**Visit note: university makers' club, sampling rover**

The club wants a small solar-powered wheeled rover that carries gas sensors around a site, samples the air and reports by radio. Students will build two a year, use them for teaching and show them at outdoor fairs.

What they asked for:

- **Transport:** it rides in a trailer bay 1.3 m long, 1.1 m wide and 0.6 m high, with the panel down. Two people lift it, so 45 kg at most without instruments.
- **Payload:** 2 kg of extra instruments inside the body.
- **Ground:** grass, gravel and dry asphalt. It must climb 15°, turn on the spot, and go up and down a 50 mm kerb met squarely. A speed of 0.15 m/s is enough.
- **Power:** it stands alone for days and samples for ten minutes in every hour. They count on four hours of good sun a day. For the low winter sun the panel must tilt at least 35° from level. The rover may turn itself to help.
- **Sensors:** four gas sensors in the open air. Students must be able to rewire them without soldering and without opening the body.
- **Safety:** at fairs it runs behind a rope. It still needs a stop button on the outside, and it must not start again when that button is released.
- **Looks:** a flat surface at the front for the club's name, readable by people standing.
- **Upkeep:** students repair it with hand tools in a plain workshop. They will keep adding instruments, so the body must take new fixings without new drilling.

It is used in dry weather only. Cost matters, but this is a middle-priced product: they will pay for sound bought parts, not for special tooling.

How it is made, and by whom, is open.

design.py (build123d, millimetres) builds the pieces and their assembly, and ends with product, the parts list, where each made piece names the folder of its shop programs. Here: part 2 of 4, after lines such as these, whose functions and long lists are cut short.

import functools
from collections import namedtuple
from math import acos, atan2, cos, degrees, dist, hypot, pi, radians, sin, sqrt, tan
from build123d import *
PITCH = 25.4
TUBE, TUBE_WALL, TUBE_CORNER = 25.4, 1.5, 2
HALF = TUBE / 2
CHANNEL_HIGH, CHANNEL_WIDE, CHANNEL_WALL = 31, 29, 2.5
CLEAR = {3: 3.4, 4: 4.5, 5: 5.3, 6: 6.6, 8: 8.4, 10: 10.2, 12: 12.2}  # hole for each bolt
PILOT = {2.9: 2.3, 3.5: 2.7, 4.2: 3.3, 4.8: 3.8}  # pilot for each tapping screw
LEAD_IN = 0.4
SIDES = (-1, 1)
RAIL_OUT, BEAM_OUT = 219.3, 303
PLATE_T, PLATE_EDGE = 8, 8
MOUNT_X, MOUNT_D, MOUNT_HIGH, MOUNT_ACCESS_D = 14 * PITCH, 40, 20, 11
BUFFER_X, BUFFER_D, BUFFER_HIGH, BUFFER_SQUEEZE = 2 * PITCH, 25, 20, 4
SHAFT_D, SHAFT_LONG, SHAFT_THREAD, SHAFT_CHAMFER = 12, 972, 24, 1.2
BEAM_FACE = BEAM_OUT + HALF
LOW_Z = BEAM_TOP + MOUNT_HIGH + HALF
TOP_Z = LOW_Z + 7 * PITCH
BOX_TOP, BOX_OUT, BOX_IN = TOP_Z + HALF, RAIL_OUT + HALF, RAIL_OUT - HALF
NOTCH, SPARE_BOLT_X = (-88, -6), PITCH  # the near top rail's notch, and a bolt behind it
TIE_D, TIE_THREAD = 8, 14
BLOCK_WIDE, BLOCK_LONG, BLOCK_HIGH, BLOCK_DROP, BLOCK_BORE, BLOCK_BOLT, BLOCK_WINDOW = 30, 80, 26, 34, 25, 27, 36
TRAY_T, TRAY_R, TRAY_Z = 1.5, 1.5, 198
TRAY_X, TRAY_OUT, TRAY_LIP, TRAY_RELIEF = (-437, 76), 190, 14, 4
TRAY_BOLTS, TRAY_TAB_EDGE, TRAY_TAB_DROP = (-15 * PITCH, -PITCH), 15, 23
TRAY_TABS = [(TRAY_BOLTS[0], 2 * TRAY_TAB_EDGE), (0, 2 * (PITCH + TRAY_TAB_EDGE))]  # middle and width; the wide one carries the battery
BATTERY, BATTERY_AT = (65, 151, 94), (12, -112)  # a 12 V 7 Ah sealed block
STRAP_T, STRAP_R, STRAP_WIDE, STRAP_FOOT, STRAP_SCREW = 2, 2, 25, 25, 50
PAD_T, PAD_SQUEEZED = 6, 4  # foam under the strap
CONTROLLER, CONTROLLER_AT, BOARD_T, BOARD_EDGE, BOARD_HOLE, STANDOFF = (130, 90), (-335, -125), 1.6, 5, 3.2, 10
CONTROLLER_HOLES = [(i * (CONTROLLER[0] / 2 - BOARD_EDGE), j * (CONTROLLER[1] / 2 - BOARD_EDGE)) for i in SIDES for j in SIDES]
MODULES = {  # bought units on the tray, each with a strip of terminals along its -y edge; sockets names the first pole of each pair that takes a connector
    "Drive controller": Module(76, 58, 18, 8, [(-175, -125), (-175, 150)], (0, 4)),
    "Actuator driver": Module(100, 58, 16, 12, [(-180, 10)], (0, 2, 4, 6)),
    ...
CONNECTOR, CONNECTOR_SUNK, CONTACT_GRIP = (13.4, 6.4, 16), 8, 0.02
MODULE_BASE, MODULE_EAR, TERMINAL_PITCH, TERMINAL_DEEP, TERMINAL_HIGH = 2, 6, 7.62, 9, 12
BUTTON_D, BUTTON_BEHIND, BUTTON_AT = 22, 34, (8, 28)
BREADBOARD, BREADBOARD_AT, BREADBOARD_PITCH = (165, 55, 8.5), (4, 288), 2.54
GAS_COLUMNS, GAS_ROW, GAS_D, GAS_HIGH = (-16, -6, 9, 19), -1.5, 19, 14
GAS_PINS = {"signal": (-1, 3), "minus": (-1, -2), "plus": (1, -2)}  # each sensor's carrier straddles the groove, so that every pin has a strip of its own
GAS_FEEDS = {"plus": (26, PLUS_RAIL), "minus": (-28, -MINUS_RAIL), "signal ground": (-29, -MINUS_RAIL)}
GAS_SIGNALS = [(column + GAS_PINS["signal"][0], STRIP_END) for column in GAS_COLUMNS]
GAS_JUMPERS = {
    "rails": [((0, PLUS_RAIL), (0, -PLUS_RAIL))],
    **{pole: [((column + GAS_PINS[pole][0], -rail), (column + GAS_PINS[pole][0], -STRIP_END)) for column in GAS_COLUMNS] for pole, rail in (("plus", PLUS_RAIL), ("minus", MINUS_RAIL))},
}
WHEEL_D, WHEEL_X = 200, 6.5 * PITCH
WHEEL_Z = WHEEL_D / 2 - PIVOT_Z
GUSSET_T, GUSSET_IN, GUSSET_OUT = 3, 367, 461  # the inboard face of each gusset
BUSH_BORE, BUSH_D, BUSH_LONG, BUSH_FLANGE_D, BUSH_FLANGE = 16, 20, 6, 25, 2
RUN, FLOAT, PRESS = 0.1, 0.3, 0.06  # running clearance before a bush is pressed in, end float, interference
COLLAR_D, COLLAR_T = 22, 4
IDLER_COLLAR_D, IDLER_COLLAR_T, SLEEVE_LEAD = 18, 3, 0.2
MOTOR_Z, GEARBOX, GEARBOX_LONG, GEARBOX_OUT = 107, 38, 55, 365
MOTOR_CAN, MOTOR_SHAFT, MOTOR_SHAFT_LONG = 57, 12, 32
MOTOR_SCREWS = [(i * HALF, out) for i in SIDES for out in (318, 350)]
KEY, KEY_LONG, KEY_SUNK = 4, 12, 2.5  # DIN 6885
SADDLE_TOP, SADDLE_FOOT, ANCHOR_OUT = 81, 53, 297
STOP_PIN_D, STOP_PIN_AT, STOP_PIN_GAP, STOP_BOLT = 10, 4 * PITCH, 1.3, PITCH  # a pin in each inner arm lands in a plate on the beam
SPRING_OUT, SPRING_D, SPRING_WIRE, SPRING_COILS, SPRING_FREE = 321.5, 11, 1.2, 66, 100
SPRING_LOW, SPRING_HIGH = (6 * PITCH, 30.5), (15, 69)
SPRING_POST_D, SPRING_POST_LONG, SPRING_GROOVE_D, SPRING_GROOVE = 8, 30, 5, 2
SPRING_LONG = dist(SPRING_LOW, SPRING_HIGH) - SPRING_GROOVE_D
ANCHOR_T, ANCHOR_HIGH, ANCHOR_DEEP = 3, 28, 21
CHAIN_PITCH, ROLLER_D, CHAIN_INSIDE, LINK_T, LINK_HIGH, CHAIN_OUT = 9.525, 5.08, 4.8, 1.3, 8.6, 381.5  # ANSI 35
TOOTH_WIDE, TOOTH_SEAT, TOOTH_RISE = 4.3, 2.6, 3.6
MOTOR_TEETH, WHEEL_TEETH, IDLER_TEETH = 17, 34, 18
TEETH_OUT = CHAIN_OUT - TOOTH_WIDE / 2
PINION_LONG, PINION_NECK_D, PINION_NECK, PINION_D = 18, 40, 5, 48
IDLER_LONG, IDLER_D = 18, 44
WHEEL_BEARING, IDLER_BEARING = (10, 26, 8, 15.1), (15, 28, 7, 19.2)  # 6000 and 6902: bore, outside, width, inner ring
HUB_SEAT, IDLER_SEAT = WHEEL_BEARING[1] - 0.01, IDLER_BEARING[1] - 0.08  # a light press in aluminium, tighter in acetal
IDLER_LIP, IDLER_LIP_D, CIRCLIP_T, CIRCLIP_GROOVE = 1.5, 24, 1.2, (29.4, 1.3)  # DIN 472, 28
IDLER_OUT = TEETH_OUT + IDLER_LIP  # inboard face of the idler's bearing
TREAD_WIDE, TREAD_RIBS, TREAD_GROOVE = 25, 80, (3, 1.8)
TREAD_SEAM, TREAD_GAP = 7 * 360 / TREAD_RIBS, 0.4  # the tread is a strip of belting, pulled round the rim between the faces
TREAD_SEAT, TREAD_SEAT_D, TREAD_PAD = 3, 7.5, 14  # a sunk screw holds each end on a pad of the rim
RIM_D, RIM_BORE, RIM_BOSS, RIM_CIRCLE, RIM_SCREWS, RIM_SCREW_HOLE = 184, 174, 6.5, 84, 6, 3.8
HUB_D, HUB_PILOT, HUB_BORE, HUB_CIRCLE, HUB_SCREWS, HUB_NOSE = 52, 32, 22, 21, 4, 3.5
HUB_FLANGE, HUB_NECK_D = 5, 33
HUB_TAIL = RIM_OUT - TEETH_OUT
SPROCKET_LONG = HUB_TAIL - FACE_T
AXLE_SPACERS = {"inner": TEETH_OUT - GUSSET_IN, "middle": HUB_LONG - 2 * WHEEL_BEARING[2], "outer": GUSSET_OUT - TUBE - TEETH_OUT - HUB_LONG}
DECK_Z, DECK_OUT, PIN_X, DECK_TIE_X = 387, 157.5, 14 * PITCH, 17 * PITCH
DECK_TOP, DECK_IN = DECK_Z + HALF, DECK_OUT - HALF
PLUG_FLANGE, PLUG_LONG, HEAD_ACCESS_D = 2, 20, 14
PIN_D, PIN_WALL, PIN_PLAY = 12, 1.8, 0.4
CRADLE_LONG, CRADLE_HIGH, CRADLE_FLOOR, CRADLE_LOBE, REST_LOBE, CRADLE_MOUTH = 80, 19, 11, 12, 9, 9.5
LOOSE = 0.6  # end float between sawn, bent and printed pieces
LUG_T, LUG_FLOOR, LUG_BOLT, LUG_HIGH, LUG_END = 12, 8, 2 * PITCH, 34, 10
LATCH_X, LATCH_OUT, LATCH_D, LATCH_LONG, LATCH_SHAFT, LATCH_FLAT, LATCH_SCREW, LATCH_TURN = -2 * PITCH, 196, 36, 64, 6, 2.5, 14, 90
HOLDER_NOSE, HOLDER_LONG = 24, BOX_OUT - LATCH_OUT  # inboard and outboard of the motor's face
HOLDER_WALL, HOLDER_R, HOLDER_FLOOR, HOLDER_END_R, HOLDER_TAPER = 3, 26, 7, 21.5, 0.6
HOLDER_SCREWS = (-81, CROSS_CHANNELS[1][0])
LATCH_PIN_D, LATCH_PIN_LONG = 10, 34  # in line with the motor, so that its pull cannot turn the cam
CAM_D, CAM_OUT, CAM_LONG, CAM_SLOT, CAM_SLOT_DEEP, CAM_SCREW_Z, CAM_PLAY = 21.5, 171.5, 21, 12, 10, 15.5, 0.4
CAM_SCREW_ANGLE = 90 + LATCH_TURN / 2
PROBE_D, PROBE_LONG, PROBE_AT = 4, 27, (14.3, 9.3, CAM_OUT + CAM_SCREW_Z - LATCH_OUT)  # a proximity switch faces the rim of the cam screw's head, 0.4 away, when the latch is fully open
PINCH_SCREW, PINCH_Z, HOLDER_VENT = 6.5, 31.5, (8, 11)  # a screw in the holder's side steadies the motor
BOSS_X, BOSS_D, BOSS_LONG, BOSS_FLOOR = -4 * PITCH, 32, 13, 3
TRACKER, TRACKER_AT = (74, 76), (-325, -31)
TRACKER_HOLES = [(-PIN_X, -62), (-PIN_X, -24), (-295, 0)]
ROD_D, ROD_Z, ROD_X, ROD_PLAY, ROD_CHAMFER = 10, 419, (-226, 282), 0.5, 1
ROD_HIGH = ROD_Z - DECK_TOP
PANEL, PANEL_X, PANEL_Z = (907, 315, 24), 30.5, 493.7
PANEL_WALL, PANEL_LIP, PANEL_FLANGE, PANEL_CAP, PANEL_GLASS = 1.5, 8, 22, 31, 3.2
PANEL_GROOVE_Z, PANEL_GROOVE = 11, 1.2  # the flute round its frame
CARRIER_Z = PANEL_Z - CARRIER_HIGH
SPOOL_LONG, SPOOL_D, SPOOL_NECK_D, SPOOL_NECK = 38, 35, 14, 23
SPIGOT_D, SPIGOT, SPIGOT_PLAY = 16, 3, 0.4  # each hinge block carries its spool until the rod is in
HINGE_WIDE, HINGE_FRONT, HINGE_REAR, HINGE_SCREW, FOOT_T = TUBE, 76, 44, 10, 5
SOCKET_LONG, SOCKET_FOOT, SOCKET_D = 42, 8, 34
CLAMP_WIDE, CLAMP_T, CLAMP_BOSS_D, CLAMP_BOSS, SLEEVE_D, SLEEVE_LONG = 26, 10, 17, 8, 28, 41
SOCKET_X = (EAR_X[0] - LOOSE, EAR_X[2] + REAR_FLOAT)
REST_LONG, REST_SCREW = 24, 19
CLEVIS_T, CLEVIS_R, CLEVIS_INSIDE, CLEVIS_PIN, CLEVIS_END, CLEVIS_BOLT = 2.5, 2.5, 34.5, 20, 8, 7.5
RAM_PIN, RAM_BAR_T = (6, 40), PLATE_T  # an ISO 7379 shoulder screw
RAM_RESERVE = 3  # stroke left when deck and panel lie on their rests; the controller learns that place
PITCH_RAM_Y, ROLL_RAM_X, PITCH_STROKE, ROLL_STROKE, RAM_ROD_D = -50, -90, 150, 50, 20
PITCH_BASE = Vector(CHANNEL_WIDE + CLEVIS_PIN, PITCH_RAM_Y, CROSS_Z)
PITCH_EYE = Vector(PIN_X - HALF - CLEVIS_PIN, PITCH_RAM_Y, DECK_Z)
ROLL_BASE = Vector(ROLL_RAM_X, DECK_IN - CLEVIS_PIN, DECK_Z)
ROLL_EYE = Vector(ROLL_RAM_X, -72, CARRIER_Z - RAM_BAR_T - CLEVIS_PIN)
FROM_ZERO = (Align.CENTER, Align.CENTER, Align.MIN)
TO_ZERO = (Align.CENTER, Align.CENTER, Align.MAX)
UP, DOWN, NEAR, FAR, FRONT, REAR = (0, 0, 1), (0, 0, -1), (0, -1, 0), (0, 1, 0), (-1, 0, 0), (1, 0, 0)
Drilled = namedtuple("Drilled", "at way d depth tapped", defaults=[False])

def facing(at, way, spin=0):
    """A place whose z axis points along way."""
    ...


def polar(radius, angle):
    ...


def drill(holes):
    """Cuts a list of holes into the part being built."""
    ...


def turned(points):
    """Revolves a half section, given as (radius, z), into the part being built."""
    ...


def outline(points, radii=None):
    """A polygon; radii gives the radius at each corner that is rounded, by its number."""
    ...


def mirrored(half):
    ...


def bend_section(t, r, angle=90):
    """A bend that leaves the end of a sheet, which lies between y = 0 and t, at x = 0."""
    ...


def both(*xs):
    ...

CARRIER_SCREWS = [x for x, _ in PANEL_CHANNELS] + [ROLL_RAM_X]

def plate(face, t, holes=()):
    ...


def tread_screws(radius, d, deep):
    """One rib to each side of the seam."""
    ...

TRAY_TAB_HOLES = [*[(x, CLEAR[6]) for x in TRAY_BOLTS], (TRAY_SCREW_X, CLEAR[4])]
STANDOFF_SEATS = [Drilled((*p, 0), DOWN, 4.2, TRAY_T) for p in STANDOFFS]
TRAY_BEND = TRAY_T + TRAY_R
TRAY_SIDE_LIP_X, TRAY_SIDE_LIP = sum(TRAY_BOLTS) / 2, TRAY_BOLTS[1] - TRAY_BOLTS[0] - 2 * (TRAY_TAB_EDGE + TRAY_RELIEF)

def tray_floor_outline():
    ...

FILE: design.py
def make_tray():
    """Its top lies on z = 0; a lip on each edge and four tabs fold down."""
    flanges = [((x, 0), (i, 0, 0), 2 * TRAY_OUT, TRAY_LIP) for x, i in zip(TRAY_X, SIDES)]
    flanges += [((TRAY_SIDE_LIP_X, i * TRAY_OUT), (0, i, 0), TRAY_SIDE_LIP, TRAY_LIP) for i in SIDES]
    flanges += [((x, i * (BOX_IN - TRAY_BEND)), (0, i, 0), wide, TRAY_TAB_DROP) for x, wide in TRAY_TABS for i in SIDES]
    with BuildPart() as part:
        extrude(tray_floor_outline(), TRAY_T, dir=DOWN)
        for spot, way, wide, drop in flanges:
            plane = Plane(spot, x_dir=way, z_dir=Vector(way).cross(Vector(DOWN)))
            extrude(plane * bend_section(TRAY_T, TRAY_R), wide / 2, both=True)
            extrude(plane * outline([(TRAY_R, TRAY_BEND), (TRAY_BEND, TRAY_BEND), (TRAY_BEND, drop), (TRAY_R, drop)]), wide / 2, both=True)
        drill([Drilled((x, i * BOX_IN, LOW_Z - TRAY_Z), (0, -i, 0), d, TRAY_T) for x, d in TRAY_TAB_HOLES for i in SIDES] + STANDOFF_SEATS)
    return part.part


STRAP_INSIDE, STRAP_HIGH = BATTERY[0] + 2 * STRAP_R, BATTERY[2] + PAD_SQUEEZED
STRAP_HOLES = [Drilled((x, 0, STRAP_T), DOWN, CLEAR[4], STRAP_T) for x in both(STRAP_SCREW)]


def make_battery_strap():
    a, t, high = STRAP_INSIDE / 2, STRAP_T, STRAP_HIGH
    under = [(a + STRAP_FOOT, 0), (a, 0), (a, high)]
    over = [(a + t, high + t), (a + t, t), (a + STRAP_FOOT, t)]
    points = [*mirrored(under), *[(-x, z) for x, z in reversed(over)], *over]
    radii = {1: STRAP_R + t, 2: STRAP_R, 3: STRAP_R, 4: STRAP_R + t, 7: STRAP_R, 8: STRAP_R + t, 9: STRAP_R + t, 10: STRAP_R}
    with BuildPart() as part:
        extrude(Plane.XZ * outline(points, radii), STRAP_WIDE / 2, both=True)
        drill(STRAP_HOLES)
    return part.part


def make_controller_board():
    with BuildPart() as part:
        Box(*CONTROLLER, BOARD_T, align=FROM_ZERO)
        drill([Drilled((x, y, 0), UP, BOARD_HOLE, BOARD_T) for x, y in CONTROLLER_HOLES])
    return part.part


def make_tracker_board():
    with BuildPart() as part:
        Box(*TRACKER, BOARD_T, align=FROM_ZERO)
        drill([Drilled((x - TRACKER_AT[0], y - TRACKER_AT[1], 0), UP, BOARD_HOLE, BOARD_T) for x, y in TRACKER_HOLES])
    return part.part


# ================================================================ turned and milled pieces, each along z
def bored(outside, inside):
    """A turned piece from its outside and its bore, both listed as (diameter, z) with z rising."""
    with BuildPart() as part:
        turned([(d / 2, z) for d, z in [*outside, *reversed(inside)]])
    return part.part


def stepped(*steps, lead=LEAD_IN):
    """Diameters, each with its length, from z = 0; both ends get a lead-in (a negative one in a bore)."""
    points, z = [], 0
    for d, long in steps:
        points += [(d, z), (d, z + long)]
        z += long
    first, last = steps[0][0], steps[-1][0]
    return [(first - 2 * lead, 0), (first, abs(lead)), *points[1:-1], (last, z - abs(lead)), (last - 2 * lead, z)]


INNER_SLEEVE_OUT = BEAM_FACE + PLATE_T
INNER_COLLAR = GUSSET_IN - BUSH_FLANGE - FLOAT - INNER_SLEEVE_OUT
WASHER_OUT = GUSSET_OUT + GUSSET_T + BUSH_FLANGE + FLOAT
SLEEVE_BORE, OUTER_SLEEVE_LONG = CLEAR[12], WASHER_OUT - IDLER_OUT
SECTIONS = {  # outside, bore
    "hub": (stepped((HUB_PILOT - 0.03, HUB_TAIL), (HUB_D, TREAD_WIDE), (HUB_PILOT - 0.03, HUB_NOSE)),
            stepped((HUB_SEAT, WHEEL_BEARING[2]), (HUB_BORE, AXLE_SPACERS["middle"]), (HUB_SEAT, WHEEL_BEARING[2]), lead=-LEAD_IN)),
    "bush": (stepped((BUSH_FLANGE_D, BUSH_FLANGE), (BUSH_D + PRESS, BUSH_LONG)), stepped((BUSH_BORE, BUSH_FLANGE + BUSH_LONG), lead=-LEAD_IN)),
    "inner_sleeve": (stepped((BUSH_BORE + 1, INNER_COLLAR - COLLAR_T), (COLLAR_D, COLLAR_T), (BUSH_BORE - RUN, IDLER_OUT - INNER_SLEEVE_OUT - INNER_COLLAR), lead=SLEEVE_LEAD),
                     stepped((SLEEVE_BORE, IDLER_OUT - INNER_SLEEVE_OUT), lead=-SLEEVE_LEAD)),
    "outer_sleeve": (stepped((IDLER_BEARING[0] + 0.01, IDLER_BEARING[2]), (IDLER_COLLAR_D, IDLER_COLLAR_T), (BUSH_BORE - RUN, OUTER_SLEEVE_LONG - IDLER_BEARING[2] - IDLER_COLLAR_T), lead=SLEEVE_LEAD),
                     stepped((SLEEVE_BORE, OUTER_SLEEVE_LONG), lead=-SLEEVE_LEAD)),  # its spigot carries the idler's bearing
    "deck_boss": (stepped((BOSS_D, BOSS_LONG), lead=1), stepped((CLEAR[5], BOSS_FLOOR), (13, BOSS_LONG - BOSS_FLOOR), lead=-LEAD_IN)),
    "latch_cam": (stepped((CAM_D, CAM_LONG)), stepped((LATCH_SHAFT + 0.1, CAM_LONG), lead=-LEAD_IN)),
}
HUB_HOLES = [Drilled((*polar(HUB_CIRCLE, 360 * k / HUB_SCREWS), HUB_TAIL + TREAD_WIDE), DOWN, CLEAR[4], TREAD_WIDE) for k in range(HUB_SCREWS)]
SPROCKET_HOLES = [Drilled((*h.at[:2], SPROCKET_LONG), DOWN, CLEAR[4], SPROCKET_LONG) for h in HUB_HOLES]
RIM_HOLES = [Drilled((*polar(RIM_CIRCLE, 360 * k / RIM_SCREWS), TREAD_WIDE), DOWN, PILOT[3.5], TREAD_WIDE) for k in range(RIM_SCREWS)]
RIM_PILOTS = tread_screws(RIM_D / 2, PILOT[3.5], TREAD_PAD)
HUB_NECK = (HUB_NECK_D, HUB_TAIL + HUB_FLANGE, HUB_TAIL + TREAD_WIDE - HUB_FLANGE)


def make_hub():
    """A spool with a flange for each wheel face; it holds a 6000 bearing at each end"""
    outside, inside = SECTIONS["hub"]
    with BuildPart() as part:
        turned([(d / 2, z) for d, z in [*outside, *reversed(inside)]])
        with BuildSketch(Plane.XY.offset(HUB_NECK[1])):
            Circle(HUB_D)
            Circle(HUB_NECK_D / 2, mode=Mode.SUBTRACT)
        extrude(amount=HUB_NECK[2] - HUB_NECK[1], mode=Mode.SUBTRACT)
        drill(HUB_HOLES)
    return part.part


def make_bush():
    return bored(*SECTIONS["bush"])


def make_inner_sleeve():
    return bored(*SECTIONS["inner_sleeve"])


def make_outer_sleeve():
    return bored(*SECTIONS["outer_sleeve"])


def make_deck_boss():
    """The grey boss on the deck's near rail; it carries no load."""
    return bored(*SECTIONS["deck_boss"])


CAM_TAP = Drilled((*polar(CAM_D / 2, CAM_SCREW_ANGLE), CAM_SCREW_Z), (*polar(-1, CAM_SCREW_ANGLE), 0), 4, CAM_D / 2, True)


def cam_slot_outline():
    with BuildSketch(mode=Mode.PRIVATE) as shape:
        SlotCenterPoint((-CAM_D, 0), (0, 0), CAM_SLOT)
    return shape.face()


def make_latch_cam():
    """A cup round the deck's pin, open to one side; a quarter turn brings the opening to the top"""
    outside, inside = SECTIONS["latch_cam"]
    with BuildPart() as part:
        turned([(d / 2, z) for d, z in [*outside, *reversed(inside)]])
        extrude(cam_slot_outline(), CAM_SLOT_DEEP, dir=UP, mode=Mode.SUBTRACT)
        drill([CAM_TAP])
    return part.part


def make_pivot_shaft():
    """Quenched and tempered bright bar, M12 on both ends; its nuts are tightened to 20 Nm."""
    with BuildPart() as part:
        Cylinder(SHAFT_D / 2, SHAFT_LONG, align=FROM_ZERO)
        chamfer(part.edges().filter_by(GeomType.CIRCLE), SHAFT_CHAMFER)
    return part.part


SPRING_POST_TAP = Drilled((0, 0, 0), UP, 5, 12, True)
SPRING_GROOVE_Z = SPRING_OUT - ANCHOR_OUT


def make_spring_post():
    with BuildPart() as part:
        Cylinder(SPRING_POST_D / 2, SPRING_POST_LONG, align=FROM_ZERO)
        chamfer(part.edges().filter_by(GeomType.CIRCLE), LEAD_IN)
        with BuildSketch(Plane.XY.offset(SPRING_GROOVE_Z)):
            Circle(SPRING_POST_D)
            Circle(SPRING_GROOVE_D / 2, mode=Mode.SUBTRACT)
        extrude(amount=SPRING_GROOVE / 2, both=True, mode=Mode.SUBTRACT)
        drill([SPRING_POST_TAP])
        with Locations((0, 0, SPRING_POST_TAP.depth)):
            Cylinder(4.2 / 2, 4, align=FROM_ZERO, mode=Mode.SUBTRACT)
    return part.part


Rod = namedtuple("Rod", "d long tapped_ends")
RODS = {
    "box_tie_rod": Rod(TIE_D, 2 * (BOX_IN - PLATE_T), 2), "deck_tie_rod": Rod(TIE_D, 2 * (DECK_OUT + HALF - TUBE_WALL), 2),
    "stop_pin": Rod(STOP_PIN_D, GUSSET_IN - BEAM_FACE - STOP_PIN_GAP, 1), "latch_pin": Rod(LATCH_PIN_D, LATCH_PIN_LONG, 1),
}


def tapped_rod(rod):
    """M5 at z = 0, and at the other end if it has two."""
    with BuildPart() as part:
        Cylinder(rod.d / 2, rod.long, align=FROM_ZERO)
        chamfer(part.edges().filter_by(GeomType.CIRCLE), LEAD_IN)
        for z, way in ((0, UP), (rod.long, DOWN))[: rod.tapped_ends]:
            drill([Drilled((0, 0, z), way, 5, TIE_THREAD, True), Drilled((0, 0, z), way, 4.2, TIE_THREAD + 4)])
    return part.part


def make_box_tie_rod():
    return tapped_rod(RODS["box_tie_rod"])


def make_deck_tie_rod():
    return tapped_rod(RODS["deck_tie_rod"])


def make_stop_pin():
    return tapped_rod(RODS["stop_pin"])


def make_latch_pin():
    return tapped_rod(RODS["latch_pin"])


def rim_bore_outline():
    with BuildSketch(mode=Mode.PRIVATE) as shape:
        Circle(RIM_BORE / 2)
        with PolarLocations(RIM_CIRCLE, RIM_SCREWS):
            Circle(RIM_BOSS, mode=Mode.SUBTRACT)
        with Locations(polar(RIM_D / 2, TREAD_SEAM)):
            Circle(TREAD_PAD, mode=Mode.SUBTRACT)
        fillet([v for v in shape.vertices() if abs(hypot(v.X, v.Y) - RIM_BORE / 2) < 0.01], 6)
    return shape.face()


def make_rim():
    """The ring between a wheel's faces"""
    with BuildPart() as part:
        Cylinder(RIM_D / 2, TREAD_WIDE, align=FROM_ZERO)
        extrude(rim_bore_outline(), TREAD_WIDE, dir=UP, mode=Mode.SUBTRACT)
        drill(RIM_HOLES + RIM_PILOTS)
    return part.part


def pitch_radius(teeth):
    return CHAIN_PITCH / 2 / sin(pi / teeth)


def sprocket_outline(teeth):
    """Roller seats, the first on +x; each flank is an arc about the next seat."""
    flank = CHAIN_PITCH - TOOTH_SEAT
    chord, step = pitch_radius(teeth) * cos(pi / teeth), 360 / teeth
    land = sqrt(flank**2 - TOOTH_RISE**2) - CHAIN_PITCH / 2
    root = CHAIN_PITCH / 2 - TOOTH_SEAT
    spot = lambda k, out, side: Vector(out, side).rotate(Axis.Z, (k + 0.5) * step)
    with BuildSketch(mode=Mode.PRIVATE) as shape:
        with BuildLine():
            for k in range(teeth):
                ThreePointArc(spot(k - 1, chord, root), polar(pitch_radius(teeth) - TOOTH_SEAT, k * step), spot(k, chord, -root))
                RadiusArc(spot(k, chord, -root), spot(k, chord + TOOTH_RISE, -land), -flank)
                Line(spot(k, chord + TOOTH_RISE, -land), spot(k, chord + TOOTH_RISE, land))
                RadiusArc(spot(k, chord + TOOTH_RISE, land), spot(k, chord, root), -flank)
        make_face()
    return shape.face()


SPROCKETS = {  # teeth; the boss above them and the bore, as (diameter, z)
    "wheel_sprocket": (WHEEL_TEETH, [(HUB_D + 2, TOOTH_WIDE), (HUB_D + 2, SPROCKET_LONG - LEAD_IN), (HUB_D + 2 - 2 * LEAD_IN, SPROCKET_LONG)],
                       stepped((HUB_PILOT, SPROCKET_LONG), lead=-LEAD_IN)),
    "motor_sprocket": (MOTOR_TEETH, [(PINION_NECK_D, TOOTH_WIDE), (PINION_NECK_D, TOOTH_WIDE + PINION_NECK), (PINION_D, TOOTH_WIDE + PINION_NECK), (PINION_D, PINION_LONG - 1), (PINION_D - 2, PINION_LONG)],
                       stepped((MOTOR_SHAFT, PINION_LONG), lead=-LEAD_IN)),
    "idler": (IDLER_TEETH, [(IDLER_D, TOOTH_WIDE), (IDLER_D, IDLER_LONG - 1), (IDLER_D - 2, IDLER_LONG)],
              stepped((IDLER_LIP_D, IDLER_LIP), (IDLER_SEAT, IDLER_LONG - IDLER_LIP), lead=-LEAD_IN)),
}
CIRCLIP_Z = IDLER_LIP + IDLER_BEARING[2]
KEYWAY_TO = MOTOR_SHAFT / 2 + 1.8


def sprocket(name, holes=(), keyed=False, grooved=False):
    teeth, boss, bore = SPROCKETS[name]
    with BuildPart() as part:
        extrude(sprocket_outline(teeth), TOOTH_WIDE, dir=UP)
        turned([(0, TOOTH_WIDE), *[(d / 2, z) for d, z in boss], (0, boss[-1][1])])
        with BuildSketch(Plane.XZ):
            add(outline([(0, 0), *[(d / 2, z) for d, z in bore], (0, bore[-1][1])]))
        revolve(axis=Axis.Z, mode=Mode.SUBTRACT)
        drill(holes)
        if grooved:
            with Locations((0, 0, CIRCLIP_Z)):
                Cylinder(CIRCLIP_GROOVE[0] / 2, CIRCLIP_GROOVE[1], align=FROM_ZERO, mode=Mode.SUBTRACT)
        if keyed:
            Box(KEYWAY_TO, KEY, boss[-1][1], align=(Align.MIN, Align.CENTER, Align.MIN), mode=Mode.SUBTRACT)
    return part.part


def make_wheel_sprocket():
    return sprocket("wheel_sprocket", SPROCKET_HOLES)


def make_motor_sprocket():
    return sprocket("motor_sprocket", keyed=True)


def make_idler():
    return sprocket("idler", grooved=True)


CLAMP_TAP = Drilled((CLAMP_WIDE / 2, 0, CLAMP_T / 2), FRONT, 5, CLAMP_WIDE / 2, True)
CLAMP_BORE = ROD_D + 0.05


def clamp_outline():
    with BuildSketch(mode=Mode.PRIVATE) as shape:
        with Locations((0, (CLAMP_WIDE / 2 - ROD_HIGH) / 2)):
            RectangleRounded(CLAMP_WIDE, CLAMP_WIDE / 2 + ROD_HIGH, 1.5)
    return shape.face()


def make_rod_clamp():
    """A square collar whose set screw looks outboard; its short side stands on the rail."""
    with BuildPart() as part:
        extrude(clamp_outline(), CLAMP_T, dir=UP)
        Cylinder(CLAMP_BOSS_D / 2, CLAMP_T + CLAMP_BOSS, align=FROM_ZERO)
        drill([Drilled((0, 0, 0), UP, CLAMP_BORE, CLAMP_T + CLAMP_BOSS), CLAMP_TAP])
    return part.part


# ================================================================ printed pieces
def screw_seats(spots, high, d=4.5, head=9, floor=FOOT_T):
    drill([Drilled((*p, 0), UP, d, floor) for p in spots] + [Drilled((*p, floor), UP, head, high) for p in spots])


def teardrop(d, toward):
    """A hole that is printed lying: its roof comes to a point at this angle."""
    with BuildSketch(mode=Mode.PRIVATE) as shape:
        Circle(d / 2)
        Rectangle(d / 2, d / 2, rotation=toward - 45, align=Align.MIN)
    return shape.face()


def cradle(mouth, lobe):
    """Stands on the top rail, its lobe over the outer (-y) edge; a mouth narrower than the pin keeps it in."""
    pin_z = DECK_Z - BOX_TOP
    with BuildPart() as part:
        with BuildSketch():
            RectangleRounded(CRADLE_LONG, TUBE, 9)
        extrude(amount=CRADLE_HIGH)
        extrude(Plane.XZ.offset(HALF) * outline(mirrored([(6, -6), (9, 1), (15, 4), (15, CRADLE_HIGH)]), {0: 4, 2: 5, 5: 5, 7: 4}), lobe, dir=NEAR)
        with BuildSketch(Plane.XZ):
            with Locations((0, pin_z)):
                Circle((PIN_D + PIN_PLAY) / 2)
                Rectangle(mouth, CRADLE_HIGH, align=(Align.CENTER, Align.MIN))
            with Locations((0, CRADLE_HIGH - 1.5)):
                Polygon((mouth / 2, 0), (mouth / 2 + 2, 2), (-mouth / 2 - 2, 2), (-mouth / 2, 0), align=None)
        extrude(amount=2 * TUBE, both=True, mode=Mode.SUBTRACT)
        screw_seats([(x, 0) for x in both(PITCH)], CRADLE_HIGH, floor=CRADLE_FLOOR)
    return part.part


def make_hinge_cradle():
    return cradle(CRADLE_MOUTH, CRADLE_LOBE)


def make_rest_cradle():
    return cradle(PIN_D + 2, REST_LOBE)


def make_lug():
    """A bell-shaped plate that steadies a deck pin."""
    end = LUG_BOLT + LUG_END + 4
    with BuildPart() as part:
        with BuildSketch():
            add(outline([(-end, -LUG_END), (end, -LUG_END), (end, LUG_END), (40, LUG_END), (0, LUG_HIGH + 9), (-40, LUG_END), (-end, LUG_END)],
                        {0: 9, 1: 9, 2: 9, 3: 25, 4: 30, 5: 25, 6: 9}))
            Circle(PIN_D / 2 + 0.1, mode=Mode.SUBTRACT)
        extrude(amount=LUG_T)
        screw_seats([(x, 0) for x in both(LUG_BOLT)], LUG_T, CLEAR[5], 14, LUG_FLOOR)
    return part.part


def make_rod_block():
    """Clamped on a tie rod that lies along y; the front one's eye takes the pump, the rear one's is spare."""
    with BuildPart() as part:
        with BuildSketch(Plane.YZ):
            RectangleRounded(BLOCK_LONG, BLOCK_HIGH, 2)
            with Locations((0, -BLOCK_DROP / 2)):
                SlotCenterToCenter(BLOCK_DROP, BLOCK_HIGH + 10, rotation=90, mode=Mode.ADD)
            with Locations((0, BLOCK_HIGH / 2)):
                Rectangle(BLOCK_LONG, BLOCK_HIGH, align=(Align.CENTER, Align.MIN), mode=Mode.SUBTRACT)
            with Locations((0, -BLOCK_DROP)):
                Circle(BLOCK_BORE / 2, mode=Mode.SUBTRACT)
        extrude(amount=BLOCK_WIDE / 2, both=True)
        extrude(Plane.XZ * teardrop(TIE_D + 0.3, 0), BLOCK_LONG / 2, both=True, mode=Mode.SUBTRACT)
        drill([Drilled((0, y, 0), UP, 6, BLOCK_HIGH) for y in both(BLOCK_BOLT)] + [Drilled((0, 0, -BLOCK_DROP), DOWN, PILOT[2.9], BLOCK_HIGH)])
        with BuildSketch(Plane.XZ):  # a window over the rod; its far wall leans 45 degrees
            floor, top, side = -TIE_D / 2 - 1, BLOCK_HIGH / 2, BLOCK_WIDE / 2
            land = floor + side - 4
            Polygon((-TIE_D, floor), (2, floor), (side - 2, land), (side, land), (side, top), (-TIE_D, top), align=None)
        extrude(amount=BLOCK_WINDOW / 2, both=True, mode=Mode.SUBTRACT)
    return part.part


NOTCH_FLOOR = TOP_Z - HALF + TUBE_WALL

def make_latch_holder():
    """The motor's axis is z and its face lies on z = 0; the nose behind it is the cam's bearing."""
    floor, cam_end = NOTCH_FLOOR - DECK_Z, CAM_OUT + CAM_SLOT_DEEP + 0.5 - LATCH_OUT
    left, right = NOTCH[0] + 0.5 - LATCH_X, NOTCH[1] - 0.5 - LATCH_X
    with BuildPart() as part:
        with BuildSketch(Plane.XY.offset(-HOLDER_NOSE)):
            add(outline([(left, floor), (right, floor), (right, -10), (18, HOLDER_R), (-14, HOLDER_R), (-HOLDER_R, 8), (-HOLDER_R, -8), (left, -14)],
                        {2: 6, 3: 14, 4: 14, 5: 10, 6: 5, 7: 4}))
        extrude(amount=HOLDER_NOSE + HOLDER_LONG)
        arch = lambda r: outline([(-r, floor - 1), (r, floor - 1), (r, r), (-r, r)], {2: r - 1, 3: r - 1})
        loft([Pos(0, 0, z) * arch(HOLDER_END_R + HOLDER_TAPER * (HOLDER_LONG - z)) for z in (-HOLDER_NOSE, HOLDER_LONG)], ruled=True, mode=Mode.INTERSECT)
        with Locations((left, floor, 0)):
            Box(right - left, HOLDER_FLOOR, HOLDER_LONG, align=Align.MIN)  # its foot
        behind = lambda x, d: Drilled((x, 0, -HOLDER_WALL), DOWN, d, HOLDER_NOSE)
        drill([Drilled((0, 0, 0), UP, LATCH_D + 0.4, HOLDER_LONG), Drilled((0, 0, 0), DOWN, 12.4, HOLDER_WALL), behind(0, CAM_D + CAM_PLAY)]
              + [hole for x in both(LATCH_SCREW) for hole in (Drilled((x, 0, 0), DOWN, CLEAR[3], HOLDER_WALL), behind(x, 7.5))]
              + [Drilled((x - LATCH_X, floor + rise, RAIL_OUT - LATCH_OUT), FAR, d, 3 * HOLDER_R) for x in HOLDER_SCREWS for rise, d in ((0, CLEAR[4]), (HOLDER_FLOOR, 7.8))])
        with BuildSketch(Plane.XY.offset(cam_end)):  # the pin's way out
            Rectangle(CAM_SLOT + 1, 2 * HOLDER_R, align=(Align.CENTER, Align.MIN))
        extrude(amount=-HOLDER_NOSE, mode=Mode.SUBTRACT)
        with BuildSketch(Plane.XY.offset(cam_end)):  # a V whose sides stop the head of the cam's screw
            with Locations((0, -CAP_HEADS[4][0] / sqrt(2))):
                Rectangle(2 * HOLDER_R, 2 * HOLDER_R, rotation=45, align=Align.MIN)
        extrude(amount=-HOLDER_WALL - cam_end, mode=Mode.SUBTRACT)
        with Locations((-HOLDER_R, 4, 11)):
            Box(20, 10, 14, mode=Mode.SUBTRACT)  # cooling window
        with Locations((-LATCH_D / 2 - PINCH_SCREW, 0, PINCH_Z)):  # a land for the screw in its side
            Box(PINCH_SCREW - 1, 10, 2 * (HOLDER_LONG - PINCH_Z), align=(Align.MIN, Align.CENTER, Align.CENTER))
            Box(PINCH_SCREW, 10, 2 * (HOLDER_LONG - PINCH_Z), align=(Align.MAX, Align.CENTER, Align.CENTER), mode=Mode.SUBTRACT)
        drill([Drilled((0, 0, PINCH_Z), FRONT, PILOT[2.9], HOLDER_R), Drilled((HOLDER_VENT[0], 0, HOLDER_VENT[1]), FAR, 3, 2 * HOLDER_R),
               Drilled(Vector(PROBE_AT) - Vector(PROBE_D, 0, 0), REAR, PROBE_D + 0.2, 2 * HOLDER_R)])
    return part.part


def hinge_block(long, end):
    """Stands on the near deck rail; the hinge rod runs through it along x, and its spigot looks toward end."""
    a, top = HINGE_WIDE / 2, ROD_HIGH + 12
    with BuildPart() as part:
        extrude(Plane.YZ * outline([(-a, 0), (a, 0), (a, ROD_HIGH), (9, top), (5, top), (5, top - 3), (-5, top - 3), (-5, top), (-9, top), (-a, ROD_HIGH)], {2: 8, 9: 8}), long / 2, both=True)
        with Locations(facing((end * long / 2, 0, ROD_HIGH), (end, 0, 0))):
            Cylinder(SPIGOT_D / 2, SPIGOT, align=FROM_ZERO)
        drill([Drilled((-end * long / 2, 0, ROD_HIGH), (end, 0, 0), ROD_D + ROD_PLAY, long + SPIGOT)])
        screw_seats([(x, 0) for x in both(long / 2 - HINGE_SCREW)], top)
    return part.part


def make_front_hinge_block():
    return hinge_block(HINGE_FRONT, -1)


def make_rear_hinge_block():
    return hinge_block(HINGE_REAR, 1)


def socket(deep):
    """Takes an end of the hinge rod; its mouth is at x = 0."""
    a, top, mouth = SOCKET_D / 2 + 3, ROD_HIGH + 30, SOCKET_LONG - 18
    with BuildPart() as part:
        extrude(Plane.YZ * outline(mirrored([(a - 8, 0), (a - 8, 8), (a - 6, top - 4)]), {2: 8, 3: 8}), mouth, dir=REAR)
        extrude(Plane.YZ.offset(mouth) * outline(mirrored([(a, 0), (a, ROD_HIGH + 6), (a - 7, top)]), {1: 25, 2: 8, 3: 8, 4: 25}), SOCKET_LONG - mouth, dir=REAR)
        with BuildSketch():
            with Locations((SOCKET_LONG / 2, 0)):
                RectangleRounded(SOCKET_LONG + 2 * SOCKET_FOOT + 14, 22, 5)
        extrude(amount=FOOT_T)
        extrude(Pos(0, 0, ROD_HIGH) * Plane.YZ.location * teardrop(ROD_D + ROD_PLAY, 90), deep, dir=REAR, mode=Mode.SUBTRACT)
        drill([Drilled((x, 0, 0), UP, CLEAR[4], FOOT_T) for x in (-SOCKET_FOOT, SOCKET_LONG + SOCKET_FOOT)])
    return part.part


def make_front_socket():
    return socket(SOCKET_X[0] - ROD_X[0])


def make_rear_socket():
    return socket(SOCKET_LONG)


def make_spool():
    """A thrust spacer between a hinge block (z = 0) and a bracket."""
    rim = SPOOL_LONG - SPOOL_NECK
    recess, bore = SPIGOT_D + SPIGOT_PLAY, ROD_D + ROD_PLAY
    inside = [(recess + 0.8, 0), (recess, 0.4), (recess, SPIGOT + 0.3), (bore, SPIGOT + 0.3 + (recess - bore) / 2), (bore, SPOOL_LONG - 0.8), (bore + 1.6, SPOOL_LONG)]
    return bored([(SPOOL_D - 12, 0), (SPOOL_D, 6), (SPOOL_D, rim - 4), (SPOOL_NECK_D, rim), (SPOOL_NECK_D, SPOOL_LONG)], inside)


def make_rod_sleeve():
    return bored(stepped((SLEEVE_D, SLEEVE_LONG), lead=1), stepped((ROD_D + ROD_PLAY, SLEEVE_LONG - CLAMP_BOSS - 1), (CLAMP_BOSS_D + 0.6, CLAMP_BOSS + 1), lead=-0.8))


def make_panel_rest():
    """Carries the panel's far side when it lies level"""
    with BuildPart() as part:
        with BuildSketch():
            RectangleRounded(2 * REST_SCREW + 14, TUBE, 5)
        extrude(amount=FOOT_T)
        with BuildSketch():
            RectangleRounded(REST_LONG, TUBE, 3)
        extrude(amount=CARRIER_Z - CHANNEL_HIGH - DECK_TOP)
        drill([Drilled((x, 0, 0), UP, CLEAR[4], FOOT_T) for x in both(REST_SCREW)])
    return part.part


# ================================================================ bought parts
CAP_HEADS = {3: (5.5, 2.5), 4: (7, 3), 5: (8.5, 4), 6: (10, 5), 8: (13, 6)}  # head, key
HEXAGON = {3: (5.5, 2, 2.4, 4), 4: (7, 2.8, 3.2, 5), 5: (8, 3.5, 4.7, 6.2), 6: (10, 4, 5.2, 7), 8: (13, 5.3, 6.8, 9.2), 10: (16, 6.4, 8.4, 11.4), 12: (18, 7.5, 10.8, 14.4)}  # flats, head, nut, lock nut
WASHERS = {5: (5.3, 10, 1), 8: (8.4, 16, 1.6), 10: (10.5, 20, 2), 12: (13, 24, 2.5)}
WIDE_WASHER = (5.3, 15, 1.2)


def make_bolt(d, long):
    flats, head = HEXAGON[d][:2]
    with BuildPart() as part:
        with BuildSketch():
            RegularPolygon(flats / 2, 6, major_radius=False)
        extrude(amount=head)
        Cylinder(d / 2, long, align=TO_ZERO)
    return part.part


def headed(d, long, head_d, head, edge, key, point=0):
    with BuildPart() as part:
        tip = [(0, -long), (d / 10, -long), (d / 2, point - long)] if point else [(0, -long), (d / 2, -long)]
        turned([*tip, (d / 2, 0), (head_d / 2, 0), (head_d / 2, head - edge[1]), (head_d / 2 - edge[0], head), (0, head)])
        with BuildSketch(Plane.XY.offset(head)):
            RegularPolygon(key / 2, 6, major_radius=False)
        extrude(amount=-head / 2, mode=Mode.SUBTRACT)
    return part.part


def make_cap_screw(d, long):
    head_d, key = CAP_HEADS[d]
    return headed(d, long, head_d, d, (d / 12, d / 10), key)


def make_button_screw(d, long):
    return headed(d, long, 1.9 * d, 0.55 * d, (0.45 * d, 0.42 * d), d / 2 + 0.5)


def make_tapping_screw(d, long):
    return headed(d, long, 1.9 * d, 0.83 * d, (0.33 * d, 0.35 * d), d / 2, 0.8 * d)


AXLE_BOLT, AXLE_THREAD, RAM_PIN_THREAD = (10, 140), 32, 9.5


def make_ram_pin():
    d, long = RAM_PIN
    with BuildPart() as part:
        add(headed(d, long, 10, 4.5, (0.4, 0.4), 3))
        Cylinder(2.5, long + RAM_PIN_THREAD, align=TO_ZERO)
    return part.part


def make_circlip():
    with BuildPart() as part:
        with BuildSketch():
            Circle(CIRCLIP_GROOVE[0] / 2)
            Circle(12, mode=Mode.SUBTRACT)
            Rectangle(CIRCLIP_GROOVE[0], 7, align=(Align.MIN, Align.CENTER), mode=Mode.SUBTRACT)
        extrude(amount=CIRCLIP_T)
    return part.part


def make_battery_pad():
    with BuildPart() as part:
        Box(BATTERY[0] - 6, STRAP_WIDE, PAD_T, align=FROM_ZERO)
    return part.part


def make_set_screw():
    with BuildPart() as part:
        Cylinder(2.5, CLAMP_WIDE / 2 - ROD_D / 2, align=TO_ZERO)
        with BuildSketch():
            RegularPolygon(1.25, 6, major_radius=False)
        extrude(amount=-3, mode=Mode.SUBTRACT)
    return part.part


def make_lock_nut(d):
    flats, _, high, crown = HEXAGON[d]
    with BuildPart() as part:
        with BuildSketch():
            RegularPolygon(flats / 2, 6, major_radius=False)
        extrude(amount=high)
        with Locations((0, 0, high)):
            Cone(0.47 * flats, 0.4 * flats, crown - high, align=FROM_ZERO)
        Hole(d / 2)
    return part.part


def ring(bore, d, high, align=FROM_ZERO):
    with BuildPart() as part:
        Cylinder(d / 2, high, align=align)
        Hole(bore / 2)
    return part.part


def make_washer(d):
    return ring(*WASHERS[d])


def make_inner_ring(bearing):
    return ring(bearing[0], bearing[3], bearing[2])


def make_outer_ring(bearing):
    return ring(bearing[3] + 0.5, bearing[1], bearing[2])


def make_insert():
    return ring(5, 6, 6, TO_ZERO)


def make_standoff():
    return ring(3, 4.2, STANDOFF)


def make_key():
    with BuildPart() as part:
        with BuildSketch():
            SlotOverall(KEY_LONG, KEY)
        extrude(amount=KEY)
    return part.part


def make_spring():
    return ring(SPRING_D - 2 * SPRING_WIRE, SPRING_D, SPRING_LONG)


MOUNT_TAPS = [Drilled((0, 0, 0), UP, 6, 8.5, True), Drilled((0, 0, MOUNT_HIGH), DOWN, 6, 8.5, True)]
BUFFER_TAP = Drilled((0, 0, 0), UP, 5, 12, True)


def make_rubber_mount():
    with BuildPart() as part:
        Cylinder(MOUNT_D / 2, MOUNT_HIGH, align=FROM_ZERO)
        drill(MOUNT_TAPS)
    return part.part


def make_buffer():
    with BuildPart() as part:
        Cylinder(BUFFER_D / 2, BUFFER_HIGH, align=FROM_ZERO)
        drill([BUFFER_TAP])
    return part.part


def make_spring_bracket():
    """A webbed corner bracket; its bolt is at the origin, its back toward +y."""
    back = BEAM_OUT - ANCHOR_OUT + ANCHOR_T
    with BuildPart() as part:
        extrude(Plane.YZ * outline([(back, 0), (back, ANCHOR_HIGH), (back - ANCHOR_T, ANCHOR_HIGH), (back - ANCHOR_DEEP, ANCHOR_T), (back - ANCHOR_DEEP, 0)]), HALF, both=True)
        with Locations((0, back - ANCHOR_T, ANCHOR_T)):
            Box(TUBE - 4, ANCHOR_DEEP, ANCHOR_HIGH, align=(Align.CENTER, Align.MAX, Align.MIN), mode=Mode.SUBTRACT)
        drill([Drilled((0, 0, 0), UP, CLEAR[5], ANCHOR_T), Drilled((0, back, SPRING_LOW[1] - HALF), NEAR, CLEAR[5], ANCHOR_T)])
    return part.part


def make_tube_plug():
    with BuildPart() as part:
        with BuildSketch():
            RectangleRounded(TUBE, TUBE, TUBE_CORNER)
        extrude(amount=-PLUG_FLANGE)
        with BuildSketch():
            RectangleRounded(TUBE - 2 * TUBE_WALL + 0.04, TUBE - 2 * TUBE_WALL + 0.04, 1)
        extrude(amount=-PLUG_LONG)
        Hole(4)
    return part.part


MOTOR_FOOT_HOLES = [Drilled((x, -GEARBOX / 2, out - GEARBOX_OUT), FAR, 4, 8) for x, out in MOTOR_SCREWS]
MOTOR_SHAFT_TAP = Drilled((0, 0, MOTOR_SHAFT_LONG), DOWN, 5, 13, True)
MOTOR_TAB = (0.8, 4.8, 5)
MOTOR_TABS = [(x, 0, -GEARBOX_LONG - MOTOR_CAN - MOTOR_TAB[2]) for x in both(13)]
SHOULDER = TEETH_OUT - GEARBOX_OUT


def make_gearmotor():
    """A square planetary gearbox on a round motor; its face is z = 0, its foot toward -y."""
    with BuildPart() as part:
        with BuildSketch():
            RectangleRounded(GEARBOX, GEARBOX, 2)
        extrude(amount=-GEARBOX_LONG)
        with BuildSketch(Plane.XY.offset(-12)):
            with Locations((0, 4)):
                Rectangle(GEARBOX + 4, GEARBOX)
            RectangleRounded(GEARBOX - 2, GEARBOX - 2, 5, mode=Mode.SUBTRACT)
        extrude(amount=22 - GEARBOX_LONG, mode=Mode.SUBTRACT)
        with Locations(*[(x, GEARBOX / 2 - 2.5, 0) for x in both(GEARBOX / 2 - 2.5)]):
            Cylinder(1.6, GEARBOX_LONG, align=TO_ZERO)  # tie screws between the end blocks
        back = -GEARBOX_LONG - MOTOR_CAN
        turned([(0, back - 4), (6.5, back - 4), (6.5, back), (17.5, back), (17.5, back + 9), (GEARBOX / 2, back + 9), (GEARBOX / 2, -GEARBOX_LONG - 4), (17.5, -GEARBOX_LONG - 4), (17.5, -GEARBOX_LONG), (0, -GEARBOX_LONG)])
        with Locations(*MOTOR_TABS):
            Box(*MOTOR_TAB, align=FROM_ZERO)
        with Locations((0, 0, back + 5)), PolarLocations(17.5, 2, 90):
            Box(3, 9, 3, mode=Mode.SUBTRACT)  # vents at the brushes
        drill([*MOTOR_FOOT_HOLES, Drilled((0, 0, 0), DOWN, 15.1, 14)])
    return part.part


RECEPTACLE_WIRE = (0, 11, 1)


def make_blade_receptacle():
    """An insulated flag on a motor's tab, whose tip is the origin; its barrel points along +y."""
    thick, wide, long = MOTOR_TAB
    with BuildPart() as part:
        with Locations((0, 0, -2)):
            Box(5, wide + 2.6, long + 1.5, align=FROM_ZERO)
        with Locations(facing((0, 0, RECEPTACLE_WIRE[2]), FAR)):
            Cylinder(2.3, RECEPTACLE_WIRE[1] + 3, align=FROM_ZERO)
        Box(thick - 2 * CONTACT_GRIP, wide, long, align=FROM_ZERO, mode=Mode.SUBTRACT)
        drill([Drilled(RECEPTACLE_WIRE, FAR, 3, 3)])
    return part.part


def make_gearmotor_shaft():
    with BuildPart() as part:
        turned([(0, -14), (7.5, -14), (7.5, SHOULDER), (MOTOR_SHAFT / 2 - 0.01, SHOULDER), (MOTOR_SHAFT / 2 - 0.01, MOTOR_SHAFT_LONG), (0, MOTOR_SHAFT_LONG)])
        with BuildSketch(Plane.YZ.offset(MOTOR_SHAFT / 2 - KEY_SUNK)):
            with Locations((0, SHOULDER + PINION_LONG / 2)):
                SlotOverall(KEY_LONG, KEY, rotation=90)
        extrude(amount=KEY, mode=Mode.SUBTRACT)
        drill([MOTOR_SHAFT_TAP])
    return part.part


@functools.cache
def chain_pins():
    """The pins of one chain, from the top of the motor sprocket round the -x wheel to the top of the idler; the other half mirrors them."""
    wheels = [((0, MOTOR_Z), pitch_radius(MOTOR_TEETH)), ((-WHEEL_X, WHEEL_Z), pitch_radius(WHEEL_TEETH)), ((0, 0), -pitch_radius(IDLER_TEETH))]
    leave = []
    for (a, ra), (b, rb) in zip(wheels, wheels[1:]):
        leave.append((degrees(atan2(b[1] - a[1], b[0] - a[0]) - acos((ra - rb) / dist(a, b)))) % 360)
    path = []
    for (centre, radius), start, end in zip(wheels, [90, *leave], [*leave, 270]):
        path += [(Vector(centre) + Vector(polar(radius, start + (end - start) * k / 200))) for k in range(201)]
    path = [(p.X, p.Y) for p in path] + [(4 * CHAIN_PITCH, pitch_radius(IDLER_TEETH))]

    def walk(pitch):
        pins, here, k = [path[0]], path[0], 1
        while len(pins) < 9 or pins[-1][0] < -pitch / 2:
            while dist(pins[-1], path[k]) < pitch:
                here, k = path[k], k + 1
            low, high = here, path[k]
            for _ in range(30):
                here = ((low[0] + high[0]) / 2, (low[1] + high[1]) / 2)
                low, high = (here, high) if dist(pins[-1], here) < pitch else (low, here)
            pins.append(here)
        return pins

    pitch = CHAIN_PITCH
    for _ in range(4):  # the small slack is shared among the links
        pins = walk(pitch)
        pitch -= pins[-1][0] / (len(pins) - 1)
    return pins


def make_chain():
    half = chain_pins()
    pins = half + [(-x, y) for x, y in half[-2:0:-1]]
    links = [Pos((a[0] + b[0]) / 2, (a[1] + b[1]) / 2) * Rot(0, 0, degrees(atan2(b[1] - a[1], b[0] - a[0]))) for a, b in zip(pins, pins[1:] + pins[:1])]
    with BuildSketch(mode=Mode.PRIVATE) as link:
        Rectangle(CHAIN_PITCH, LINK_HIGH - 2.6)
        with Locations(*[(x, 0) for x in both(CHAIN_PITCH / 2)]):
            Circle(LINK_HIGH / 2)
    plate = extrude(link.face(), LINK_T / 2, both=True).clean().solid()
    pin = Cylinder(ROLLER_D / 2, CHAIN_INSIDE + 4 * LINK_T + 1.2).solid()
    height = lambda k: CHAIN_INSIDE / 2 + LINK_T / 2 + (k % 2) * (LINK_T + 0.1)  # inner and outer links take turns
    with BuildPart() as part:
        add([pin.moved(Pos(*p)) for p in pins] + [plate.moved(at * Pos(0, 0, i * height(k))) for k, at in enumerate(links) for i in SIDES], clean=False)
    return part.part


def ram_eye(z):
    with Locations((0, 0, z)):
        Cylinder(9, CLEVIS_INSIDE - 2 * LOOSE, rotation=(90, 0, 0))
        Cylinder(3.05, CLEVIS_INSIDE, rotation=(90, 0, 0), mode=Mode.SUBTRACT)


RAM_MOTOR, RAM_GEARS, RAM_NOSE, RAM_BORE_Z = 38, (14, 46), 24, 52


def ram_case(long, toward):
    """A linear actuator along z from its base pin; the motor lies beside the tube, toward that angle."""
    with BuildPart() as part:
        with BuildSketch(Plane.XY.offset(RAM_GEARS[0])):
            with Locations(polar(RAM_MOTOR / 2, toward)):
                SlotCenterToCenter(RAM_MOTOR, 40, rotation=toward)
        extrude(amount=RAM_GEARS[1] - RAM_GEARS[0])
        with BuildSketch(Plane.XY.offset(RAM_GEARS[1])):
            RectangleRounded(28, 28, 8)
        extrude(amount=long - RAM_NOSE - RAM_GEARS[1])
        with Locations((*polar(RAM_MOTOR, toward), RAM_GEARS[1])):
            Cylinder(18, 56, align=FROM_ZERO)
        Cylinder(8, RAM_GEARS[0], align=FROM_ZERO)
        ram_eye(0)
        drill([Drilled((0, 0, RAM_BORE_Z), UP, RAM_ROD_D + 0.1, long)])
    return part.part


def ram_rod(long):
    with BuildPart() as part:
        turned([(0, RAM_BORE_Z + RAM_RESERVE), (RAM_ROD_D / 2, RAM_BORE_Z + RAM_RESERVE), (RAM_ROD_D / 2, long - 10), (8, long - 10), (8, long), (0, long)])
        ram_eye(long)
    return part.part


PITCH_RAM_LONG, ROLL_RAM_LONG = (PITCH_EYE - PITCH_BASE).length, (ROLL_EYE - ROLL_BASE).length


def make_pitch_ram():
    return ram_case(PITCH_RAM_LONG, 0)


def make_pitch_ram_rod():
    return ram_rod(PITCH_RAM_LONG)


def make_roll_ram():
    return ram_case(ROLL_RAM_LONG, 90)


def make_roll_ram_rod():
    return ram_rod(ROLL_RAM_LONG)


LATCH_FACE_HOLES = [Drilled((x, 0, 0), UP, 3, 7) for x in both(LATCH_SCREW)]


def make_latch_motor():
    """Its face is z = 0; the motor runs along +z."""
    r = LATCH_D / 2
    with BuildPart() as part:
        turned([(0, -HOLDER_WALL), (6, -HOLDER_WALL), (6, 0), (r, 0), (r, LATCH_LONG - 3), (r - 0.5, LATCH_LONG - 3), (r - 0.5, LATCH_LONG), (r - 2, LATCH_LONG),
                (r - 2, LATCH_LONG - 1), (5, LATCH_LONG - 1), (5, LATCH_LONG + 2), (0, LATCH_LONG + 2)])
        with Locations(*[(0, y, LATCH_LONG - 1) for y in both(12)]):
            Box(2.8, 0.6, 5, align=FROM_ZERO)
        with BuildSketch(Plane.XY.offset(LATCH_LONG - 1)):
            with PolarLocations(11, 4, 45):
                SlotOverall(6, 2.4, rotation=90)
        extrude(amount=-2, mode=Mode.SUBTRACT)  # vents in the end cap
        drill([*LATCH_FACE_HOLES, Drilled((0, 0, -HOLDER_WALL), UP, LATCH_SHAFT + 0.06, 12)])
    return part.part


def make_latch_switch():
    """Its sensing face is z = 0."""
    with BuildPart() as part:
        Cylinder(PROBE_D / 2, PROBE_LONG, align=FROM_ZERO)
    return part.part


def make_latch_motor_shaft():
    """Its flat looks along +x."""
    tip = CAM_OUT + CAM_SLOT_DEEP - LATCH_OUT
    with BuildPart() as part:
        with Locations((0, 0, tip)):
            Cylinder(LATCH_SHAFT / 2, 9 - tip, align=FROM_ZERO)
        with Locations((LATCH_FLAT, 0, -HOLDER_WALL - 1)):
            Box(LATCH_SHAFT, LATCH_SHAFT, -tip, align=(Align.MIN, Align.CENTER, Align.MAX), mode=Mode.SUBTRACT)
    return part.part


PANEL_PILOTS = [Drilled((x - PANEL_X, y, 0), UP, PILOT[4.8], 2) for x in CARRIER_SCREWS for y in both(DECK_IN)]


def make_panel_frame():
    long, wide, high = PANEL
    with BuildPart() as part:
        Box(long - 1, wide - 1, high - 0.5, align=FROM_ZERO)
        for inset, z, tall in ((PANEL_FLANGE, 0, 2), (PANEL_WALL + 0.5, 2, high - 4), (PANEL_LIP, 2, high)):
            with Locations((0, 0, z)):
                Box(long - 2 * inset, wide - 2 * inset, tall, align=FROM_ZERO, mode=Mode.SUBTRACT)
        with Locations(*[(i * long / 2, j * wide / 2) for i in SIDES for j in SIDES]):
            with Locations((0, 0, high / 2)):
                Box(2 * PANEL_CAP, 2 * PANEL_WALL, high, mode=Mode.SUBTRACT)
                Box(2 * PANEL_WALL, 2 * PANEL_CAP, high, mode=Mode.SUBTRACT)
            with Locations((0, 0, high - PANEL_WALL)):
                Box(2 * PANEL_CAP, 2 * PANEL_CAP, high, align=FROM_ZERO, mode=Mode.SUBTRACT)
        with BuildSketch(Plane.XY.offset(PANEL_GROOVE_Z)):
            Rectangle(long, wide)
            Rectangle(long - 1 - PANEL_GROOVE, wide - 1 - PANEL_GROOVE, mode=Mode.SUBTRACT)
        extrude(amount=PANEL_GROOVE, mode=Mode.SUBTRACT)
        drill(PANEL_PILOTS)
    return part.part


JUNCTION_X = -290


def make_panel_glass():
    long, wide, high = PANEL
    with BuildPart() as part:
        with Locations((0, 0, high - 2)):
            Box(long - 2 * PANEL_WALL - 1, wide - 2 * PANEL_WALL - 1, PANEL_GLASS, align=TO_ZERO)
        with Locations((JUNCTION_X, -90, high - 2 - PANEL_GLASS)):
            Box(50, 36, 14, align=TO_ZERO)  # junction box
    return part.part


def make_panel_corner():
    """A cap on the frame's corner, which is at the origin."""
    with BuildPart() as part:
        extrude(outline([(0, 0), (PANEL_CAP, 0), (PANEL_CAP, PANEL_LIP + 1), (PANEL_LIP + 1, PANEL_LIP + 1), (PANEL_LIP + 1, PANEL_CAP), (0, PANEL_CAP)], {0: 1.5, 3: 6}), PANEL[2], dir=UP)
        with Locations((PANEL_WALL, PANEL_WALL, 0)):
            Box(PANEL_CAP, PANEL_CAP, PANEL[2] - PANEL_WALL, align=Align.MIN, mode=Mode.SUBTRACT)
    return part.part


BATTERY_BLADES = [(x, BATTERY[1] / 2 - 12, BATTERY[2]) for x in both(22)]


def make_battery():
    with BuildPart() as part:
        with BuildSketch():
            RectangleRounded(*BATTERY[:2], 3)
        extrude(amount=BATTERY[2])
        with Locations(*BATTERY_BLADES):
            Box(6.3, 0.8, 7, align=FROM_ZERO)
    return part.part


def terminal_spots(m):
    return [((k - (m.terminals - 1) / 2) * TERMINAL_PITCH, (TERMINAL_DEEP - m.wide) / 2, TERMINAL_HIGH) for k in range(m.terminals)]


def socket_spots(m):
    """The middle of each socket's floor."""
    return [Vector(terminal_spots(m)[k]) + Vector(TERMINAL_PITCH / 2, 0, -CONNECTOR_SUNK) for k in m.sockets]


def connector_outline(more=0):
    """Bevelled at one end, so that it goes in one way only."""
    a, b = CONNECTOR[0] / 2 + more, CONNECTOR[1] / 2 + more
    return outline([(-a, -b), (a - 2, -b), (a, 2 - b), (a, b - 2), (a - 2, b), (-a, b)])


def make_lead_connector():
    return plate(connector_outline(CONTACT_GRIP), CONNECTOR[2], [Drilled((x, 0, CONNECTOR[2]), DOWN, 3, 3) for x in both(TERMINAL_PITCH / 2)])


def make_module(name):
    """A bought electric unit: a base with two ears, a case and a strip of screw terminals and sockets."""
    m = MODULES[name]
    with BuildPart() as part:
        with BuildSketch():
            RectangleRounded(m.long, m.wide, 2)
            SlotOverall(m.long + 2 * MODULE_EAR + 10, 12)
            with Locations(*[(x, 0) for x in both(m.long / 2 + MODULE_EAR)]):
                Circle(1.6, mode=Mode.SUBTRACT)
        extrude(amount=MODULE_BASE)
        with Locations((0, TERMINAL_DEEP / 2 + 1, 0)):
            Box(m.long - 4, m.wide - TERMINAL_DEEP - 6, m.high, align=FROM_ZERO)
        with Locations((0, (TERMINAL_DEEP - m.wide) / 2, 0)):
            Box(m.terminals * TERMINAL_PITCH, TERMINAL_DEEP, TERMINAL_HIGH, align=FROM_ZERO)
        drill([Drilled(p, DOWN, 4.5, 3) for k, p in enumerate(terminal_spots(m)) if k - k % 2 not in m.sockets])
        for spot in socket_spots(m):
            extrude(Pos(spot) * connector_outline(), CONNECTOR_SUNK, dir=UP, mode=Mode.SUBTRACT)
        if "driver" in name or "controller" in name:
            with Locations((0, TERMINAL_DEEP / 2 + 1, m.high)), GridLocations(8, 1, int(m.long / 8) - 2, 1):
                Box(4.5, m.wide, 8, align=TO_ZERO, mode=Mode.SUBTRACT)  # heat sink
        if "switch" in name:
            with Locations((0, TERMINAL_DEEP / 2 + 1, m.high)):
                Cylinder(10, 4, align=FROM_ZERO)
                Box(7, 24, 16, align=FROM_ZERO)  # knob
    return part.part


def pitches(column, row):
    return column * BREADBOARD_PITCH, row * BREADBOARD_PITCH


def make_breadboard():
    long, wide, high = BREADBOARD
    pins = [(column + u, GAS_ROW + v) for column in GAS_COLUMNS for u, v in GAS_PINS.values()]
    wires = [*GAS_FEEDS.values(), *GAS_SIGNALS, *[hole for pairs in GAS_JUMPERS.values() for pair in pairs for hole in pair]]
    with BuildPart() as part:
        Box(long, wide, high, align=FROM_ZERO)
        with Locations(*[(0, y, high) for y in (0, *both(18))]):
            Box(long, 1.5, 1.5, align=TO_ZERO, mode=Mode.SUBTRACT)
        drill([Drilled((*pitches(*hole), high), DOWN, 1, 6) for hole in pins + wires])
    return part.part


def make_gas_sensor():
    """A can with a gauze top, sold soldered to a round carrier whose three pins lie on the 2.54 grid."""
    r = GAS_D / 2
    with BuildPart() as part:
        turned([(0, 0), (r, 0), (r, 1.6), (r - 1, 1.6), (r - 1, 2.5), (r, 2.5), (r, 6), (r - 1.5, 6), (r - 2, GAS_HIGH - 1), (r - 3, GAS_HIGH), (r - 4, GAS_HIGH), (r - 4, GAS_HIGH - 0.5), (0, GAS_HIGH - 0.5)])
        with Locations(*[pitches(*pin) for pin in GAS_PINS.values()]):
            Cylinder(0.5 + CONTACT_GRIP, 5, align=TO_ZERO)
    return part.part


PUMP_D, PUMP_LONG, PUMP_OUTLET = BLOCK_BORE - 0.2, 84, (20, 42)


def make_pump():
    """It draws air in at its nose and blows it out of the side nipple."""
    r = PUMP_D / 2
    with BuildPart() as part:
        turned([(0, -8), (2.5, -8), (2.5, 0), (r, 0), (r, BLOCK_WIDE), (r + 1, BLOCK_WIDE), (r + 1, PUMP_LONG - 1), (r, PUMP_LONG), (0, PUMP_LONG)])
        with Locations(facing((0, 0, PUMP_OUTLET[1]), FRONT)):
            Cylinder(1.5, PUMP_OUTLET[0], align=FROM_ZERO)
    return part.part


def make_stop_button():
    """A latching mushroom button on a threaded barrel"""
    r = BUTTON_D / 2
    with BuildPart() as part:
        turned([(0, -BUTTON_BEHIND), (9.5, -BUTTON_BEHIND), (9.5, -14), (r, -14), (r, 0), (15, 0), (15, 4), (8, 4), (8, 10), (16, 10), (16, 15), (11, 19), (0, 20)])
    return part.part


def make_stop_button_nut():
    return ring(BUTTON_D, 29, 5)
